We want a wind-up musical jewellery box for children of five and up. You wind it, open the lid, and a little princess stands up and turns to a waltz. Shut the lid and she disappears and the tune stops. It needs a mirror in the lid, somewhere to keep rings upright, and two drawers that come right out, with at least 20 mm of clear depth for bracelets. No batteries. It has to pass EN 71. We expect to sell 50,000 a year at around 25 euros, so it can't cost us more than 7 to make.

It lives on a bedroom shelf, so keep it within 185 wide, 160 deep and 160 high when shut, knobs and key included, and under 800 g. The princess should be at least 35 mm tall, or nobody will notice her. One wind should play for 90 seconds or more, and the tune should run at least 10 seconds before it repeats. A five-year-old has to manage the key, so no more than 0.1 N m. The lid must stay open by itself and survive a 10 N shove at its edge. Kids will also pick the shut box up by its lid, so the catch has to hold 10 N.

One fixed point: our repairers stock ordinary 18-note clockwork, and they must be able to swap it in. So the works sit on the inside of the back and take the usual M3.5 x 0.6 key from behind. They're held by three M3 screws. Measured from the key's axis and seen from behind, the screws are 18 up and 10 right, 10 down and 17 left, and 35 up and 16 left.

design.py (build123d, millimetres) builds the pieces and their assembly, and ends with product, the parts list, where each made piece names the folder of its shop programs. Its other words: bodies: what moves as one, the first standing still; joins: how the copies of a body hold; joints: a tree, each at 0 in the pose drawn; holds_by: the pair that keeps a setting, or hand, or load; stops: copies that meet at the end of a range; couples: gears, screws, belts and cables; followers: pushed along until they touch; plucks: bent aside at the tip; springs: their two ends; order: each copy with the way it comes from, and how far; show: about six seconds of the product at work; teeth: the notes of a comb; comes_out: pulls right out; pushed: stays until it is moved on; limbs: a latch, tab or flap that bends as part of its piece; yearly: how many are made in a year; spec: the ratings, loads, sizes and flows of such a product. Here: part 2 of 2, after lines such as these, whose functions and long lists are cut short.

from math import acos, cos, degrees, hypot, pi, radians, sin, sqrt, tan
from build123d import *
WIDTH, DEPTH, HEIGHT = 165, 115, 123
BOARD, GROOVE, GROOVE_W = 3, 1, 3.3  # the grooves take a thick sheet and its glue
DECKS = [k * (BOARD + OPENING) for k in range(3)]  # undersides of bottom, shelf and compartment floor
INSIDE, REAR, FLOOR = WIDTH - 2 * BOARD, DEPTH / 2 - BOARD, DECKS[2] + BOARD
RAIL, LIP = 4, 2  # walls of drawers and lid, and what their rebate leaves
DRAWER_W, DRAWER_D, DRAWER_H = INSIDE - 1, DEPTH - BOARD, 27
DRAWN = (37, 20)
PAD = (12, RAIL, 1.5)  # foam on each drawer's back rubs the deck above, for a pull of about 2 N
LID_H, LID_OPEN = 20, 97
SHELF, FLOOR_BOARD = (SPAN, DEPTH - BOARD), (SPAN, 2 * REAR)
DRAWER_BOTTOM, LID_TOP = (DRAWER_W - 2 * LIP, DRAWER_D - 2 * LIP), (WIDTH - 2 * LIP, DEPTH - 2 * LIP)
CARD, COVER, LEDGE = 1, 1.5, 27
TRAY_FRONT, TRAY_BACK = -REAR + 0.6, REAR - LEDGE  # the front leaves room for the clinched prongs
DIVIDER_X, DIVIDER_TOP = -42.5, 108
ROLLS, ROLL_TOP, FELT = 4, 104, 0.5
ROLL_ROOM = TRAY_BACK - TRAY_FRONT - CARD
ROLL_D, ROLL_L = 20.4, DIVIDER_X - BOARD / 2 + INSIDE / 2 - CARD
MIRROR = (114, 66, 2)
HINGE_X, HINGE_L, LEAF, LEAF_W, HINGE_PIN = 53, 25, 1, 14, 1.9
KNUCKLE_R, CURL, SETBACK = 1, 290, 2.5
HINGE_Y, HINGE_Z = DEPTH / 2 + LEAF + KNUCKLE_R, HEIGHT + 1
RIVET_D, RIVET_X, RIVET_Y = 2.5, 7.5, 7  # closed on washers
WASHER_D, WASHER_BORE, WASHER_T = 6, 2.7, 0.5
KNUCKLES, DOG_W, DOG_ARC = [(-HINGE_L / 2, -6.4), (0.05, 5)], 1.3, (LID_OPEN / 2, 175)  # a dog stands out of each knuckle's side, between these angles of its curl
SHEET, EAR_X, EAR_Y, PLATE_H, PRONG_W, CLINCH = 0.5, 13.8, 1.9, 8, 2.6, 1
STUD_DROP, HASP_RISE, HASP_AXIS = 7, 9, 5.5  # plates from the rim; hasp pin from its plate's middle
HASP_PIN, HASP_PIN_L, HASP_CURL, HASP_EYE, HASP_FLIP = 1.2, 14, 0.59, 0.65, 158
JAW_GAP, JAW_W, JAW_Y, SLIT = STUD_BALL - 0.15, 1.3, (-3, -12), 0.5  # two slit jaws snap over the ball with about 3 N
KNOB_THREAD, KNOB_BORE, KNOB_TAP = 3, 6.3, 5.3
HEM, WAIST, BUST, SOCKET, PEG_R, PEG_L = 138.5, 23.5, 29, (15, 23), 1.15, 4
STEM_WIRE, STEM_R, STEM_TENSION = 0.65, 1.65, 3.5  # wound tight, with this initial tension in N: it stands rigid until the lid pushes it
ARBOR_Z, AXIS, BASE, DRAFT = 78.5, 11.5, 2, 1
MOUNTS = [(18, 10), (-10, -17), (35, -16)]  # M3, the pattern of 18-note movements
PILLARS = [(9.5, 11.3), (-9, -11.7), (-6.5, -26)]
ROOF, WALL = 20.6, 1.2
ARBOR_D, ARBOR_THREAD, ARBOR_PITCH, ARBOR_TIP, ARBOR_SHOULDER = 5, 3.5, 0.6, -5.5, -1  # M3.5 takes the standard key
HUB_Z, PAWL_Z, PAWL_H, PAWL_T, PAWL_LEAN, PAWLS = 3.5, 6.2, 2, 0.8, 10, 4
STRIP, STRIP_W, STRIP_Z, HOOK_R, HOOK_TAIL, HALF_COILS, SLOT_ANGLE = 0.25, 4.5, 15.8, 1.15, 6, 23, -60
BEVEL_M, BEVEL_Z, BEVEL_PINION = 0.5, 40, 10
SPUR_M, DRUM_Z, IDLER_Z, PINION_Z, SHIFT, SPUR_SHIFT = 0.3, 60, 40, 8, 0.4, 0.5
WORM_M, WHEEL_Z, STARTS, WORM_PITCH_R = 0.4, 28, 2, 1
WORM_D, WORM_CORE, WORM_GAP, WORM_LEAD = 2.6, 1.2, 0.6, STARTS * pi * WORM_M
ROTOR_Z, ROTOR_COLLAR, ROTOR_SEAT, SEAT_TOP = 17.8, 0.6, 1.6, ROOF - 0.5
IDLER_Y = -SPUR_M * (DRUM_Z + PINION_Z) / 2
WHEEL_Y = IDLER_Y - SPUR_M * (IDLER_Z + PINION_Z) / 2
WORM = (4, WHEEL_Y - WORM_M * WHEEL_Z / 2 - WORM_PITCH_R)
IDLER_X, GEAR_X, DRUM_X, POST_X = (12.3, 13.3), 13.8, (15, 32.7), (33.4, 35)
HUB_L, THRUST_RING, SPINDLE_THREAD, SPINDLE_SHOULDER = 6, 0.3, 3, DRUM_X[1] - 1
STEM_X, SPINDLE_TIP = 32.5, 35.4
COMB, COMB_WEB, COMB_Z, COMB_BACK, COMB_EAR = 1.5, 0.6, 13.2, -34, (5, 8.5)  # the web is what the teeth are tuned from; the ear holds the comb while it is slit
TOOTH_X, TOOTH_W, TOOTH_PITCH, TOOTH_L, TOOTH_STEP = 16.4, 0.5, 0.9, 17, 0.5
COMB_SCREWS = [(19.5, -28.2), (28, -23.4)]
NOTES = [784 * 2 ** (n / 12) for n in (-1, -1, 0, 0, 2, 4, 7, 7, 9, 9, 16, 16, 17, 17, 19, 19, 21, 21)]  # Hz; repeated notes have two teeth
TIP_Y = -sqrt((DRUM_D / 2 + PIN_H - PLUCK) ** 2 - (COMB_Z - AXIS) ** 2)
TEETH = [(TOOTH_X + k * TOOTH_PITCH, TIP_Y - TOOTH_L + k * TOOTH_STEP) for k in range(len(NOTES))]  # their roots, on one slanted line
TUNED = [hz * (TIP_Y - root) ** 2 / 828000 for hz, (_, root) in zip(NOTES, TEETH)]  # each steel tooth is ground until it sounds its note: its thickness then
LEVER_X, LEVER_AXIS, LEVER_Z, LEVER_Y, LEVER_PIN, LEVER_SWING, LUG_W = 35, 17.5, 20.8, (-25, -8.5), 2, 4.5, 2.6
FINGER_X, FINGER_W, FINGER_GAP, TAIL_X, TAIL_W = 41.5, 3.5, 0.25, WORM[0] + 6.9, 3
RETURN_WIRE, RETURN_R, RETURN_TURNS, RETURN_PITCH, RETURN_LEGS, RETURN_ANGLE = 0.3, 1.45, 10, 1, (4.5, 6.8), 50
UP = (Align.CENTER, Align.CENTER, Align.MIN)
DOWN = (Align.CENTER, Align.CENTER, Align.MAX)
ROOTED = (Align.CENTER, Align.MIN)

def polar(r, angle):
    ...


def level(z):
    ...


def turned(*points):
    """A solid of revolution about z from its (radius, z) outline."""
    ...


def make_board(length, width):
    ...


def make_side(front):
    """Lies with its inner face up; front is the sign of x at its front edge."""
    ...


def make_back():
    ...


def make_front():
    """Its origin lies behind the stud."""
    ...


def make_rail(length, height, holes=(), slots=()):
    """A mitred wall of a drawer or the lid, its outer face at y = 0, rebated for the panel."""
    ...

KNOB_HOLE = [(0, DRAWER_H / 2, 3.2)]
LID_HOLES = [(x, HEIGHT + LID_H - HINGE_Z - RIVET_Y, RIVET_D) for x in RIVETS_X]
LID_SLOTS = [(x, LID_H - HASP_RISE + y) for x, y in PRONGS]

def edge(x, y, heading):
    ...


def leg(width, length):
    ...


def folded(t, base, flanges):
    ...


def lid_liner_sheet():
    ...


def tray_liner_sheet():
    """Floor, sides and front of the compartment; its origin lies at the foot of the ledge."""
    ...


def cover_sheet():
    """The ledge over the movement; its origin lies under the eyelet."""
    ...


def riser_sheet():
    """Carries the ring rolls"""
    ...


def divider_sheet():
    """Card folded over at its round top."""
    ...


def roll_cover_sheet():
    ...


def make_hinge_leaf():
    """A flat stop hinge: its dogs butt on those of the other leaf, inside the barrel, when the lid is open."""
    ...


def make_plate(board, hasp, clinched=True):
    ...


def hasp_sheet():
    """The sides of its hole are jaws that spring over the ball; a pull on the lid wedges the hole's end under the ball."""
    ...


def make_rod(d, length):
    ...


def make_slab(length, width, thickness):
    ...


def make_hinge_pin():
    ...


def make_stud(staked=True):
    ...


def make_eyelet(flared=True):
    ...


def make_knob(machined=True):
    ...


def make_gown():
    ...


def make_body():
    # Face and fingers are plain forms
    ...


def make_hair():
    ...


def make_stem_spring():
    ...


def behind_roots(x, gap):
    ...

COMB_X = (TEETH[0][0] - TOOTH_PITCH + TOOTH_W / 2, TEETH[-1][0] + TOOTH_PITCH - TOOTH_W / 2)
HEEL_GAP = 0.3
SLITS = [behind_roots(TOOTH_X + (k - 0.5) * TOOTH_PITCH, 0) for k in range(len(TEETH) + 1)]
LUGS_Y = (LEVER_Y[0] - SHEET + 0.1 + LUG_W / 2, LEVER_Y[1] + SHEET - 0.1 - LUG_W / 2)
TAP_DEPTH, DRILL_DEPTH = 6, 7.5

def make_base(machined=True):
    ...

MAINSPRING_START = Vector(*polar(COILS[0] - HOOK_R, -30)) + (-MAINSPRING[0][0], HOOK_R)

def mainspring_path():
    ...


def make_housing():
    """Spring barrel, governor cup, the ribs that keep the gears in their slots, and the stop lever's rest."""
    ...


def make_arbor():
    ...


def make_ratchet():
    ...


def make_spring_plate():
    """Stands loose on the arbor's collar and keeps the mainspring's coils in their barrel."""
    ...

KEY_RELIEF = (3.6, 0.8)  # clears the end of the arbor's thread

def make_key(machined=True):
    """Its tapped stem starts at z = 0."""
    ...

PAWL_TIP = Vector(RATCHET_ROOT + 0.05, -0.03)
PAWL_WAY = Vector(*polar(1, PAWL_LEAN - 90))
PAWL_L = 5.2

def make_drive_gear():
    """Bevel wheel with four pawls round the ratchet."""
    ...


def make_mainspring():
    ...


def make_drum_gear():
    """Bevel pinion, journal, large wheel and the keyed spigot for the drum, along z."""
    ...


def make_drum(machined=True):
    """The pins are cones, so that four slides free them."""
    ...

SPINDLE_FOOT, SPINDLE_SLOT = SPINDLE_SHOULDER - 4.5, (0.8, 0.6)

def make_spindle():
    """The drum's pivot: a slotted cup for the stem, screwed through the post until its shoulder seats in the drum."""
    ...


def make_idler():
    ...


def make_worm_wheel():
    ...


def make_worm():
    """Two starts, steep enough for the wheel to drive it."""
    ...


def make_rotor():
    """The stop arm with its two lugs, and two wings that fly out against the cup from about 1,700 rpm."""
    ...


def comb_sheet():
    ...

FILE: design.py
def make_comb():
    """The teeth stand out of a thick heel, which fixes their roots."""
    with BuildPart() as part:
        add(folded(*comb_sheet()))
        with BuildSketch(level(COMB_WEB)):
            Polygon(*[behind_roots(x, HEEL_GAP) for x in COMB_X], (COMB_X[1], TIP_Y), (COMB_X[0], TIP_Y), align=None)
        extrude(amount=COMB, mode=Mode.SUBTRACT)
        with Locations(*SLITS):
            Box(TOOTH_PITCH - TOOTH_W, TOOTH_L + 1, COMB, align=(*ROOTED, Align.MIN), mode=Mode.SUBTRACT)
        with Locations(*[(*root, thickness) for root, thickness in zip(TEETH, TUNED)]):
            Box(TOOTH_PITCH, TOOTH_L + 1, COMB, align=(*ROOTED, Align.MIN), mode=Mode.SUBTRACT)
    return part.part


def lever_sheet():
    """Rests on the housing, clear of the stem. The finger's lip reaches into the eyelet, where the stem moves furthest; lifted, the tail drops 1.4 into the rotor's path, on to a post."""
    (near, far), top, half = LEVER_Y, FINGER_X - SHEET, FINGER_W / 2
    drop = LEVER_Z - SHEET - LEVER_AXIS
    with BuildSketch() as plate:
        Polygon((TAIL_X, near), (top - 2, near), (top, near + 4), (top, half), (top - 3, half), (top - 3, far), (27, far), (27, near + 5), (24, near + TAIL_W), (TAIL_X, near + TAIL_W), align=None)
    with BuildSketch() as ear:
        Rectangle(5, drop, align=ROOTED)
        with Locations((0, drop)):
            Circle(2.5)
            Circle(LEVER_PIN / 2 + 0.05, mode=Mode.SUBTRACT)
    finger = LEVER_Z - 3 * SHEET - FINGER_GAP - AXIS - STEM_R - STEM_WIRE / 2
    return SHEET, plate.sketch, [(edge(top, 0, 0), FINGER_W, -90, SHEET, leg(FINGER_W, finger)), (None, FINGER_W, 100, SHEET, leg(FINGER_W, 1.5)),
                                 (edge(LEVER_X, near, 270), 5, -90, SHEET, ear.sketch), (edge(LEVER_X, far, 90), 5, -90, SHEET, ear.sketch)]


def return_path():
    with BuildLine() as path:
        coil = Helix(RETURN_PITCH, RETURN_PITCH * (RETURN_TURNS - RETURN_ANGLE / 360), RETURN_R)
        first = Line(coil @ 0 - Vector(0, RETURN_LEGS[0]), coil @ 0)
        last = PolarLine(coil @ 1, RETURN_LEGS[1], 90 - RETURN_ANGLE)
    return first, coil, last


def make_return_spring():
    with BuildPart() as part:
        for stretch in return_path():
            with BuildSketch(Plane(stretch @ 0, z_dir=stretch % 0)):
                Circle(RETURN_WIRE / 2)
            sweep(path=stretch, is_frenet=True)
    return part.part


# ---- Standard parts

def make_screw(d, length, head, high):
    with BuildPart() as part:
        Cylinder(head / 2, high, align=UP)
        fillet(part.edges().sort_by(Axis.Z)[-1], high / 2)
        Cylinder(d / 2, length, align=DOWN)
        with Locations((0, 0, high)), PolarLocations(0, 2, 0, 180):
            Box(head / 2, d / 5, high, mode=Mode.SUBTRACT)
    return part.part


def make_rivet(grip):
    r = RIVET_D / 2
    return turned((0, 1.5), (r, 1.2), (2.2, 0), (r, 0), (r, -grip), (2.2, -grip), (r, -grip - 1.2), (0, -grip - 1.5))


def make_washer():
    return turned((WASHER_BORE / 2, 0), (WASHER_D / 2, 0), (WASHER_D / 2, WASHER_T), (WASHER_BORE / 2, WASHER_T))


# ---- Places

def about(y, z, angle):
    return Pos(0, y, z) * Rot(angle, 0, 0) * Pos(0, -y, -z)


def walls(width, depth):
    """Front, back and the two ends of a tray."""
    return Pos(0, -depth / 2), Pos(0, depth / 2) * Rot(0, 0, 180), Pos(width / 2, 0) * Rot(0, 0, 90), Pos(-width / 2, 0) * Rot(0, 0, -90)


FACING = Rot(90, 0, 0)  # z toward the viewer, y up
OPEN = about(HINGE_Y, HINGE_Z, -LID_OPEN)
LID = OPEN * Pos(0, 0, HEIGHT + LID_H) * Rot(0, 180, 0)
LID_WALLS, DRAWER_WALLS = walls(WIDTH, DEPTH), walls(DRAWER_W, DRAWER_D)
DRAWERS = [Pos(0, -BOARD / 2 - out, z + BOARD) for z, out in zip(DECKS, DRAWN)]
KNOBS = [at * Pos(0, -DRAWER_D / 2, DRAWER_H / 2) * FACING for at in DRAWERS]
CASE_LEAVES = [Pos(x, DEPTH / 2, HINGE_Z) * Rot(0, 0, 180) * FACING for x in (-HINGE_X, HINGE_X)]
LID_LEAVES = [OPEN * at * Rot(0, 0, 180) for at in CASE_LEAVES]
STUD_PLATE = Pos(0, -DEPTH / 2, HEIGHT - STUD_DROP) * FACING
HASP_PLATE = OPEN * Pos(0, -DEPTH / 2, HEIGHT + HASP_RISE) * FACING
HASP = HASP_PLATE * Pos(0, -HASP_AXIS, SHEET + HASP_EYE) * Rot(-HASP_FLIP, 0, 0)
ROLL_PLACES = [Pos(DIVIDER_X - BOARD / 2 - ROLL_L / 2, TRAY_BACK - (k + 0.5) * ROLL_ROOM / ROLLS, ROLL_TOP - ROLL_D / 2) for k in range(ROLLS)]
MOVEMENT = Plane((0, REAR, ARBOR_Z), x_dir=(0, 0, 1), z_dir=(0, -1, 0)).location
DRUM, IDLER, WHEEL = [MOVEMENT * Pos(0, y, AXIS) * Plane.YZ.location for y in (0, IDLER_Y, WHEEL_Y)]
PRINCESS = Pos(0, REAR - AXIS, HEM)
MAIN = MOVEMENT * Pos(0, 0, (STRIP_Z + ROOF) / 2) * Rot(0, 0, SLOT_ANGLE)
RETURN = MOVEMENT * Plane((LEVER_X, LUGS_Y[0] + LUG_W / 2 + 0.8, LEVER_AXIS), x_dir=(-1, 0, 0), z_dir=(0, 1, 0)).location

if __name__ == "__main__":
    shelf, leaf, knob = make_board(*SHELF), make_hinge_leaf(), make_knob()
    drawer_front, drawer_back, drawer_side = make_rail(DRAWER_W, DRAWER_H, KNOB_HOLE), make_rail(DRAWER_W, DRAWER_H), make_rail(DRAWER_D, DRAWER_H)
    drawer_bottom, lid_end, roll_cover = make_board(*DRAWER_BOTTOM), make_rail(DEPTH, LID_H), folded(*roll_cover_sheet())
    assembly = Compound(children=[
        Pos(-WIDTH / 2, 0, 0) * Plane.YZ.location * make_side(-1),  # Left side-1
        Pos(WIDTH / 2, 0, 0) * Rot(0, 0, 180) * Plane.YZ.location * make_side(1),  # Right side-1
        Pos(0, DEPTH / 2, 0) * FACING * make_back(),  # Back-1
        STUD_PLATE * Pos(0, 0, -BOARD) * make_front(),  # Front-1
        *[Pos(0, -BOARD / 2, z) * shelf for z in DECKS[:2]],  # Shelf
        Pos(0, 0, DECKS[2]) * make_board(*FLOOR_BOARD),  # Floor-1
        *[at * DRAWER_WALLS[0] * drawer_front for at in DRAWERS],  # Drawer front
        *[at * DRAWER_WALLS[1] * drawer_back for at in DRAWERS],  # Drawer back
        *[at * wall * drawer_side for at in DRAWERS for wall in DRAWER_WALLS[2:]],  # Drawer side
        *[at * drawer_bottom for at in DRAWERS],  # Drawer bottom
        *[at * Pos(0, (DRAWER_D - RAIL) / 2, DRAWER_H) * make_slab(*PAD) for at in DRAWERS],  # Drawer pad
        *[at * knob for at in KNOBS],  # Knob
        *[at * Pos(0, 0, -RAIL) * Rot(180, 0, 0) * make_screw(KNOB_THREAD, 8, 5.6, 2.4) for at in KNOBS],  # Knob screw
        LID * LID_WALLS[0] * make_rail(WIDTH, LID_H, slots=LID_SLOTS),  # Lid front-1
        LID * LID_WALLS[1] * make_rail(WIDTH, LID_H, LID_HOLES),  # Lid back-1
        *[LID * wall * lid_end for wall in LID_WALLS[2:]],  # Lid end
        LID * make_board(*LID_TOP),  # Lid top-1
        LID * Pos(0, 0, BOARD) * make_slab(*MIRROR),  # Mirror-1
        LID * Pos(0, 0, BOARD + MIRROR[2]) * folded(*lid_liner_sheet()),  # Lid liner-1
        *[at * leaf for at in CASE_LEAVES + LID_LEAVES],  # Hinge leaf
        *[at * Pos(-HINGE_L / 2, 0, LEAF + KNUCKLE_R) * Rot(0, 90, 0) * make_hinge_pin() for at in CASE_LEAVES],  # Hinge pin
        *[at * Pos(x, -RIVET_Y, LEAF) * make_rivet(LEAF + BOARD + WASHER_T) for at in CASE_LEAVES for x in (-RIVET_X, RIVET_X)],  # Case rivet
        *[at * Pos(x, -RIVET_Y, LEAF) * make_rivet(LEAF + RAIL + WASHER_T) for at in LID_LEAVES for x in (-RIVET_X, RIVET_X)],  # Lid rivet
        *[at * Pos(x, -RIVET_Y, -wall - WASHER_T) * make_washer() for leaves, wall in ((CASE_LEAVES, BOARD), (LID_LEAVES, RAIL)) for at in leaves for x in (-RIVET_X, RIVET_X)],  # Washer

        STUD_PLATE * make_plate(BOARD, False),  # Stud plate-1
        STUD_PLATE * Pos(0, 0, SHEET) * make_stud(),  # Stud-1
        HASP_PLATE * make_plate(RAIL, True),  # Hasp plate-1
        HASP * Pos(0, 0, HASP_CURL) * folded(*hasp_sheet()),  # Hasp-1
        HASP * Pos(-HASP_PIN_L / 2, 0, 0) * Rot(0, 90, 0) * make_rod(HASP_PIN, HASP_PIN_L),  # Hasp pin-1
        Pos(0, REAR - AXIS, HEIGHT - COVER) * folded(*cover_sheet()),  # Cover-1
        Pos(0, REAR - AXIS, HEIGHT) * make_eyelet(),  # Eyelet-1
        Pos(0, TRAY_BACK, FLOOR) * folded(*tray_liner_sheet()),  # Tray liner-1
        Pos(DIVIDER_X - BOARD / 2, TRAY_BACK - ROLL_ROOM / 2, FLOOR + CARD) * Plane.YZ.location * folded(*divider_sheet()),  # Divider-1
        Pos(ROLL_PLACES[0].position.X + CARD, TRAY_BACK - ROLL_ROOM / 2, ROLL_TOP - ROLL_D - CARD) * folded(*riser_sheet()),  # Riser-1
        *[at * Pos(-ROLL_L / 2, 0, 0) * Rot(0, 90, 0) * make_rod(ROLL_D - 2 * FELT, ROLL_L) for at in ROLL_PLACES],  # Roll core
        *[at * Pos(0, 0, -ROLL_D / 2) * roll_cover for at in ROLL_PLACES],  # Roll cover
        PRINCESS * make_gown(),  # Gown-1
        PRINCESS * make_body(),  # Body-1
        PRINCESS * make_hair(),  # Hair-1
        DRUM * Pos(0, 0, STEM_X) * make_stem_spring(),  # Stem spring-1
        MOVEMENT * make_base(),  # Base-1
        MOVEMENT * make_housing(),  # Housing-1
        MOVEMENT * Rot(0, 0, SLOT_ANGLE) * make_arbor(),  # Arbor-1
        MOVEMENT * make_ratchet(),  # Ratchet-1
        MOVEMENT * Pos(0, 0, ARBOR_SHOULDER) * Rot(180, 0, 90) * make_key(),  # Key-1
        MOVEMENT * make_drive_gear(),  # Drive gear-1
        MOVEMENT * make_spring_plate(),  # Spring plate-1
        MAIN * make_mainspring(),  # Mainspring-1
        DRUM * make_drum_gear(),  # Drum gear-1
        DRUM * make_drum(),  # Drum-1
        DRUM * make_spindle(),  # Spindle-1
        IDLER * make_idler(),  # Idler gear-1
        WHEEL * make_worm_wheel(),  # Worm wheel-1
        MOVEMENT * Pos(*WORM) * make_worm(),  # Worm-1
        MOVEMENT * Pos(*WORM, ROTOR_Z) * Rot(0, 0, 90) * make_rotor(),  # Rotor-1
        MOVEMENT * Pos(0, 0, COMB_Z) * make_comb(),  # Comb-1
        MOVEMENT * Pos(0, 0, LEVER_Z) * folded(*lever_sheet()),  # Stop lever-1
        MOVEMENT * Pos(LEVER_X, sum(LEVER_Y) / 2 + 10, LEVER_AXIS) * Rot(90, 0, 0) * make_rod(LEVER_PIN, 20),  # Lever pin-1
        RETURN * make_return_spring(),  # Return spring-1
        *[MOVEMENT * Pos(*p, COMB_Z + COMB) * make_screw(2.5, 6, 5, 2.1) for p in COMB_SCREWS],  # Comb screw
        *[MOVEMENT * Pos(*p, ROOF + WALL) * make_screw(2, 6, 4, 1.6) for p in PILLARS],  # Housing screw
        *[MOVEMENT * Pos(*p, -BOARD) * Rot(180, 0, 0) * make_screw(3, 8, 5.6, 2.4) for p in MOUNTS],  # Mounting screw
    ])


def at(place, *point):
    return list((place * Pos(*point)).position)


def copies(name, *numbers):
    return [f"{name}-{n}" for n in numbers]


def put(names, way, travel=30, **more):
    return {"put": names.split(", ") if isinstance(names, str) else names, "from": way, "travel": travel, **more}


def hinge(name, on, moves, point, axis, **more):
    return {"name": name, "type": "hinge", "on": on, "moves": moves, "at": point, "axis": axis, **more}


TOP, RIGHT, BEHIND, AHEAD = [0, 0, 1], [1, 0, 0], [0, 1, 0], [0, -1, 0]
LID_OUT, LID_UP = list(Plane(LID).z_dir), list(Plane(HASP_PLATE).z_dir)
# The gilt is lacquered brass plate, the card is flocked, and the train is greased
CREAM, PINK, ROSE, GILT = "#fbe9d3 paint", "#f2a0bb paint", "#e2277f paint", "gold"
MADE = {("MDF", CREAM): "Left side, Right side, Back, Front, Shelf, Floor, Drawer front, Drawer back, Drawer side",
        ("MDF", PINK): "Drawer bottom, Lid top",
        ("MDF", ROSE): "Lid front, Lid back, Lid end",
        ("card", "#f2a0bb card"): "Lid liner, Cover, Tray liner, Divider, Riser",
        ("foam", "white foam"): "Roll core, Drawer pad",
        ("felt", "#f2a0bb felt"): "Roll cover",
        ("steel DC01", GILT): "Stud plate, Hasp plate",
        ("steel HC420LA", GILT): "Hinge leaf",
        ("steel DC01", "zinc steel"): "Stop lever",
        ("cold-heading steel C10C", "nickel"): "Arbor, Spindle",
        ("sintered steel", "steel"): "Ratchet",
        ("bolt steel 23MnB4", GILT): "Hinge pin",
        ("brass C260", GILT): "Eyelet, Hasp",
        ("zinc", GILT): "Knob, Stud, Key",
        ("zinc", "zinc"): "Base, Drum",
        ("ABS", "#dfa8d6 paint"): "Gown",
        ("PVC", "#f8cfa6 paint"): "Body",
        ("PVC", "#fcd23c paint"): "Hair",
        ("PA6", "white plastic"): "Idler gear",
        ("acetal (POM)", "black plastic"): "Drive gear, Spring plate, Worm wheel",
        ("PBT-GF30", "black plastic"): "Drum gear",
        ("PA6-GF30", "black plastic"): "Housing",
        ("rubber", "black rubber"): "Rotor",
        ("brass C360", "brass"): "Worm",
        ("spring steel", "steel"): "Comb, Mainspring",
        ("stainless spring steel 301", "stainless steel"): "Stem spring, Return spring"}
PIECES = {name: {"folder": name.lower().replace(" ", "_"), "material": material, "finish": finish} for (material, finish), names in MADE.items() for name in names.split(", ")}
for name in ("Stem spring", "Return spring", "Mainspring"):
    PIECES[name]["flexible"] = True
for name in ("Stud plate", "Hasp plate", "Stud", "Eyelet"):
    PIECES[name]["set"] = True
PIECES["Key"]["threads"] = [{"male": False, "d": ARBOR_THREAD, "pitch": ARBOR_PITCH, "from": [0, 0, KEY_RELIEF[1]], "to": [0, 0, TAP_DEPTH]}]
PIECES["Arbor"]["threads"] = [{"male": True, "d": ARBOR_THREAD, "pitch": ARBOR_PITCH, "from": [0, 0, ARBOR_TIP], "to": [0, 0, ARBOR_SHOULDER]}]
PIECES["Knob"]["threads"] = [{"male": False, "d": KNOB_THREAD, "pitch": 0.5, "from": [0, 0, 0], "to": [0, 0, KNOB_TAP]}]
PIECES["Drum"]["threads"] = [{"male": False, "d": SPINDLE_THREAD, "pitch": 0.5, "from": [0, 0, SPINDLE_SHOULDER], "to": [0, 0, DRUM_X[1] - HUB_L]}]
PIECES["Spindle"]["threads"] = [{"male": True, "d": SPINDLE_THREAD, "pitch": 0.5, "from": [0, 0, SPINDLE_FOOT], "to": [0, 0, SPINDLE_SHOULDER]}]
PIECES |= {"Mirror": {"bought": "mirror acrylic 114 x 66 x 2", "material": "acrylic", "finish": "chrome", "grams": 18},
           "Knob screw": {"bought": "ISO7045 M3x8"}, "Comb screw": {"bought": "ISO7045 M2.5x6"}, "Housing screw": {"bought": "ISO7045 M2x6"},
           "Mounting screw": {"bought": "ISO7045 M3x8"}, "Case rivet": {"bought": "RIVET 2.5x4.5", "finish": "brass"}, "Lid rivet": {"bought": "RIVET 2.5x5.5", "finish": "brass"},
           "Washer": {"bought": "ISO7089 M2.5"}, "Hasp pin": {"bought": "ISO2338 1.2x14"}, "Lever pin": {"bought": "ISO2338 2x20"}}

LID_RAILS = ["Lid front-1", "Lid end-1", "Lid back-1", "Lid end-2"]
DRAWER_RAILS = {n: [f"Drawer front-{n}", f"Drawer side-{2 * n - 1}", f"Drawer back-{n}", f"Drawer side-{2 * n}"] for n in (1, 2)}
TRAYS = [("Lid top-1", LID_RAILS), *[(f"Drawer bottom-{n}", rails) for n, rails in DRAWER_RAILS.items()]]
GLUED = [*[(board, side) for board in ("Back-1", "Front-1", "Floor-1", "Shelf-1", "Shelf-2") for side in ("Left side-1", "Right side-1")],
         *[(board, "Back-1") for board in ("Floor-1", "Shelf-1", "Shelf-2")], ("Floor-1", "Front-1"),
         *[pair for panel, rails in TRAYS for k, rail in enumerate(rails) for pair in ((rail, panel), (rail, rails[k - 1]))],
         ("Mirror-1", "Lid top-1"), ("Lid liner-1", "Mirror-1"),
         *[(card, board) for card in ("Cover-1", "Tray liner-1") for board in ("Left side-1", "Right side-1", "Floor-1")], ("Cover-1", "Back-1"),
         ("Divider-1", "Tray liner-1"), ("Divider-1", "Cover-1"), ("Riser-1", "Tray liner-1"),
         *[(f"Roll cover-{n}", other) for n in range(1, ROLLS + 1) for other in (f"Roll core-{n}", "Riser-1")],
         ("Body-1", "Gown-1"), ("Hair-1", "Body-1"), ("Stem spring-1", "Gown-1"), ("Stem spring-1", "Spindle-1"), *[(f"Drawer pad-{n}", f"Drawer back-{n}") for n in DRAWER_RAILS]]
PRESSED = [("Ratchet-1", "Arbor-1"), ("Drum gear-1", "Drum-1"), ("Rotor-1", "Worm-1"), ("Lever pin-1", "Base-1")]
CRIMPED = [("Hinge pin-1", "Hinge leaf-1"), ("Hinge pin-2", "Hinge leaf-2"), ("Hasp pin-1", "Hasp-1")]  # the curls are closed on the pins
STAKED = [("Stud-1", "Stud plate-1"), ("Stud plate-1", "Front-1"), ("Hasp plate-1", "Lid front-1"), ("Eyelet-1", "Cover-1")]  # prongs are clinched, the eyelet flared
PAWL_ROOT = PAWL_TIP + PAWL_WAY * PAWL_L + Vector(PAWL_T / 2, 0, PAWL_Z + PAWL_H / 2)
PAWL_BOX = [(PAWL_TIP.X - 0.1, PAWL_ROOT.Y, PAWL_Z - 0.05), (PAWL_ROOT.X + PAWL_T / 2 + 0.05, 0.1, PAWL_Z + PAWL_H + 0.1)]
JAW_BOXES = [[[min(xs), JAW_Y[1] - 0.1, -0.1], [max(xs), JAW_Y[0] - SLIT / 2, SHEET + 0.1]] for xs in [(side * (JAW_GAP / 2 - 0.1), side * (JAW_GAP / 2 + JAW_W + 0.1)) for side in (-1, 1)]]
TURNS = [Rot(0, 0, k * 360 / PAWLS) for k in range(PAWLS)]

product = {
    "name": "Musical jewellery box",
    "yearly": 50000,
    "pieces": PIECES,
    "bodies": {"case": ["Back-1"],
               "lid": [*LID_RAILS, "Lid top-1", "Mirror-1", "Lid liner-1", "Hasp plate-1", *copies("Hinge leaf", 3, 4), *copies("Lid rivet", 1, 2, 3, 4), *copies("Washer", 5, 6, 7, 8)],
               "hasp": ["Hasp-1", "Hasp pin-1"],
               **{f"drawer {n}": [*rails, f"Drawer bottom-{n}", f"Drawer pad-{n}", f"Knob-{n}", f"Knob screw-{n}"] for n, rails in DRAWER_RAILS.items()},
               "drive gear": ["Drive gear-1"], "key": ["Arbor-1", "Ratchet-1", "Key-1"], "drum": ["Drum-1", "Drum gear-1", "Spindle-1"],  # the spring plate lies loose
               "princess": ["Stem spring-1", "Gown-1", "Body-1", "Hair-1"],
               "idler": ["Idler gear-1"], "worm wheel": ["Worm wheel-1"], "governor": ["Worm-1", "Rotor-1"], "lever": ["Stop lever-1"]},
    "joins": [[*pair, how] for pairs, how in ((GLUED, "glue"), (PRESSED, "press"), (CRIMPED, "crimp"), (STAKED, "stake")) for pair in pairs],
    "joints": [hinge("lid", "case", "lid", [0, HINGE_Y, HINGE_Z], RIGHT, range=[0, LID_OPEN]),
               hinge("hasp", "lid", "hasp", at(HASP, 0, 0, 0), RIGHT, range=[0, HASP_FLIP], after={"lid": LID_OPEN}, holds_by=["Hasp-1", "Stud-1"]),
               *[{"name": f"drawer {n}", "type": "slide", "on": "case", "moves": f"drawer {n}", "at": at(KNOBS[n - 1], 0, 0, 0), "axis": AHEAD,
                  "range": [-out, DRAWER_D - out], "comes_out": True, "holds_by": [f"Drawer pad-{n}", deck]} for n, out, deck in zip((1, 2), DRAWN, ("Shelf-2", "Floor-1"))],
               hinge("play", "case", "drive gear", at(MOVEMENT, 0, 0, PAWL_Z), AHEAD),
               hinge("wind", "drive gear", "key", at(MOVEMENT, 0, 0, PAWL_Z), AHEAD),  # one way only, until the mainspring is tight after 2.3 turns
               hinge("drum", "case", "drum", at(DRUM, 0, 0, GEAR_X), TOP),
               hinge("idler", "case", "idler", at(IDLER, 0, 0, IDLER_X[0]), TOP),
               hinge("worm wheel", "case", "worm wheel", at(WHEEL, 0, 0, WORM[0]), TOP),
               hinge("governor", "case", "governor", at(MOVEMENT, *WORM, AXIS), AHEAD),
               # The stem bends in a curve over the eyelet, toward the front however the drum stands
               hinge("fold", "drum", "princess", at(DRUM, 0, 0, SPINDLE_TIP + 3), RIGHT, range=[0, 90], flexes="Stem spring-1"),
               hinge("stop", "case", "lever", at(MOVEMENT, LEVER_X, sum(LEVER_Y) / 2, LEVER_AXIS), RIGHT, range=[0, LEVER_SWING])],
    "stops": [{"joint": "lid", "at": 0, "between": ["Hinge leaf-1", "Hinge leaf-3"]}, {"joint": "lid", "at": LID_OPEN, "between": ["Lid front-1", "Front-1"]},
              {"joint": "hasp", "at": 0, "between": ["Hasp-1", "Hasp plate-1"]}, {"joint": "hasp", "at": HASP_FLIP, "between": ["Hasp-1", "Stud-1"]},
              {"joint": "stop", "at": 0, "between": ["Stop lever-1", "Housing-1"]}, {"joint": "stop", "at": LEVER_SWING, "between": ["Stop lever-1", "Base-1"]},
              *[{"joint": f"drawer {n}", "at": -out, "between": [f"Drawer back-{n}", "Back-1"]} for n, out in enumerate(DRAWN, 1)]],
    "couples": [{"follows": "drum", "drive": "play", "ratio": BEVEL_Z / BEVEL_PINION, "between": ["Drum gear-1", "Drive gear-1"]},
                {"follows": "idler", "drive": "drum", "ratio": -DRUM_Z / PINION_Z, "between": ["Idler gear-1", "Drum gear-1"]},
                {"follows": "worm wheel", "drive": "idler", "ratio": -IDLER_Z / PINION_Z, "between": ["Worm wheel-1", "Idler gear-1"]},
                {"follows": "governor", "drive": "worm wheel", "ratio": WHEEL_Z / STARTS, "between": ["Worm-1", "Worm wheel-1"]}],
    "limbs": [*[{"name": f"jaw {k + 1}", "of": "Hasp-1", "box": box, "at": at(HASP, (box[0][0] + box[1][0]) / 2, box[1][1], HASP_CURL + SHEET / 2),
                 "axis": list(Plane(HASP).z_dir * (2 * k - 1)), "range": [0, 0.6]} for k, box in enumerate(JAW_BOXES)],
              *[{"name": f"pawl {k + 1}", "of": "Drive gear-1", "box": [[f(pair) for pair in zip(*[at(turn, *corner) for corner in PAWL_BOX])] for f in (min, max)],
                 "at": at(MOVEMENT * turn, *PAWL_ROOT), "axis": BEHIND, "range": [0, 5]} for k, turn in enumerate(TURNS)]],
    "followers": [*[{"joint": "fold", "between": pair, "pushed": True} for pair in (["Hair-1", "Mirror-1"], ["Gown-1", "Lid liner-1"])],  # the stem rights her as the lid opens
                  {"joint": "stop", "between": ["Stop lever-1", "Stem spring-1"], "toward": -1},
                  *[{"joint": jaw, "between": [jaw, "Stud-1"], "toward": -1} for jaw in ("jaw 1", "jaw 2")],
                  *[{"joint": f"pawl {k + 1}", "between": [f"pawl {k + 1}", "Ratchet-1"], "toward": -1} for k in range(PAWLS)]],
    "plucks": [["Comb-1", "Drum-1"]],
    "teeth": [{"note_hz": round(hz), "root": at(MOVEMENT, x, root, COMB_Z + t / 2), "tip": at(MOVEMENT, x, TIP_Y, COMB_Z + t / 2)} for hz, (x, root), t in zip(NOTES, TEETH, TUNED)],
    # The mainspring's inner end sits in the arbor's slot and turns with it; it is drawn run down to its preload, and its coils don't close
    "springs": [{"copy": "Mainspring-1", "from": ["case", at(MAIN, *mainspring_path()[1])], "to": ["key", at(MAIN, *MAINSPRING_START)]},
                {"copy": "Return spring-1", "from": ["case", at(RETURN, *return_path()[0] @ 0)], "to": ["lever", at(RETURN, *return_path()[2] @ 1)]}],
    "order": [
        {"group": "movement", "steps": [
            {"put": ["Base-1"]}, put("Drive gear-1", AHEAD),
            {"group": "arbor", "steps": [{"put": ["Arbor-1"]}, put("Ratchet-1", BEHIND)]}, put("@arbor", AHEAD),
            {"group": "train", "steps": [{"put": ["Worm wheel-1"]}, put("Idler gear-1", TOP), put("Drum gear-1", TOP), put("Drum-1", TOP)]}, put("@train", AHEAD), put("Spindle-1", TOP),
            put("Worm-1", AHEAD, 20, lead=WORM_LEAD, at=at(MOVEMENT, *WORM, 0)), put("Rotor-1", AHEAD), put("Spring plate-1", AHEAD),
            {"group": "barrel", "steps": [{"put": ["Housing-1"]}, put("Mainspring-1", BEHIND)]}, put("@barrel", AHEAD), put(copies("Housing screw", 1, 2, 3), AHEAD),
            put("Comb-1", AHEAD), put(copies("Comb screw", 1, 2), AHEAD),
            put("Return spring-1", AHEAD), put("Stop lever-1", TOP), put("Lever pin-1", RIGHT), put("Stem spring-1", TOP)]},
        {"group": "lid", "steps": [
            {"put": ["Lid top-1"]}, *[put(rail, LID_OUT) for rail in LID_RAILS],
            {"group": "hasp", "steps": [{"put": ["Hasp plate-1"]}, put("Hasp-1", LID_UP), put("Hasp pin-1", RIGHT)]}, put("@hasp", LID_UP)]},
        *[{"group": f"drawer {n}", "steps": [{"put": rails[:1]}, put(f"Knob-{n}", AHEAD), put(f"Knob screw-{n}", BEHIND), put(f"Drawer bottom-{n}", BEHIND),
                                             *[put(rail, TOP) for rail in rails[1:]], put(f"Drawer pad-{n}", TOP)]} for n, rails in DRAWER_RAILS.items()],
        *[{"group": f"hinge {n}", "steps": [{"put": [f"Hinge leaf-{n}"]}, put(f"Hinge leaf-{n + 2}", [0, *polar(1, 180 - DOG_ARC[0])]), put(f"Hinge pin-{n}", RIGHT)]} for n in (1, 2)],
        *[{"group": f"roll {n}", "steps": [{"put": [f"Roll core-{n}"]}, put(f"Roll cover-{n}", RIGHT, 40)]} for n in range(1, ROLLS + 1)],  # the felt is wrapped on
        {"group": "stud", "steps": [{"put": ["Stud plate-1"]}, put("Stud-1", AHEAD)]},
        {"group": "ledge", "steps": [{"put": ["Cover-1"]}, put("Eyelet-1", TOP)]},
        {"group": "princess", "steps": [{"put": ["Gown-1"]}, put("Body-1", TOP), put("Hair-1", BEHIND)]},
        {"put": ["Left side-1"]}, put("Shelf-1, Shelf-2, Floor-1", RIGHT), put("Back-1", BEHIND), put("Front-1", AHEAD), put("Right side-1", RIGHT), put("@stud", AHEAD),
        put("@hinge 1", BEHIND), put("@hinge 2", BEHIND), put(copies("Washer", 1, 2, 3, 4), AHEAD), put(copies("Case rivet", 1, 2, 3, 4), BEHIND),
        put("@lid", LID_UP), put(copies("Washer", 5, 6, 7, 8), LID_UP), put(copies("Lid rivet", 1, 2, 3, 4), [-v for v in LID_UP]), put("Mirror-1", LID_OUT), put("Lid liner-1", LID_OUT),
        {"put": ["@movement"], "path": [[0, -25, 0], [0, 0, 70]]}, put(copies("Mounting screw", 1, 2, 3), BEHIND), put("Key-1", BEHIND),
        {"put": ["@ledge"], "path": [[0, 0, 60], [0, -40, 0]]}, put("Tray liner-1", TOP, 60), put("Divider-1", TOP, 60), put("Riser-1", TOP, 60),
        *[put(f"@roll {n}", TOP, 45) for n in range(1, ROLLS + 1)], put("@princess", TOP), put("@drawer 1", AHEAD, 100), put("@drawer 2", AHEAD, 100)],
    "show": [{"move": {"wind": 360}, "seconds": 1}, {"move": {"play": -90}, "seconds": 4, "steady": True},
             {"move": {f"drawer {n}": -out for n, out in enumerate(DRAWN, 1)}, "seconds": 0.7}, {"move": {"lid": LID_OPEN}, "seconds": 1.2}, {"move": {"hasp": HASP_FLIP}, "seconds": 0.5}],
    "spec": {"grams": 680},
}
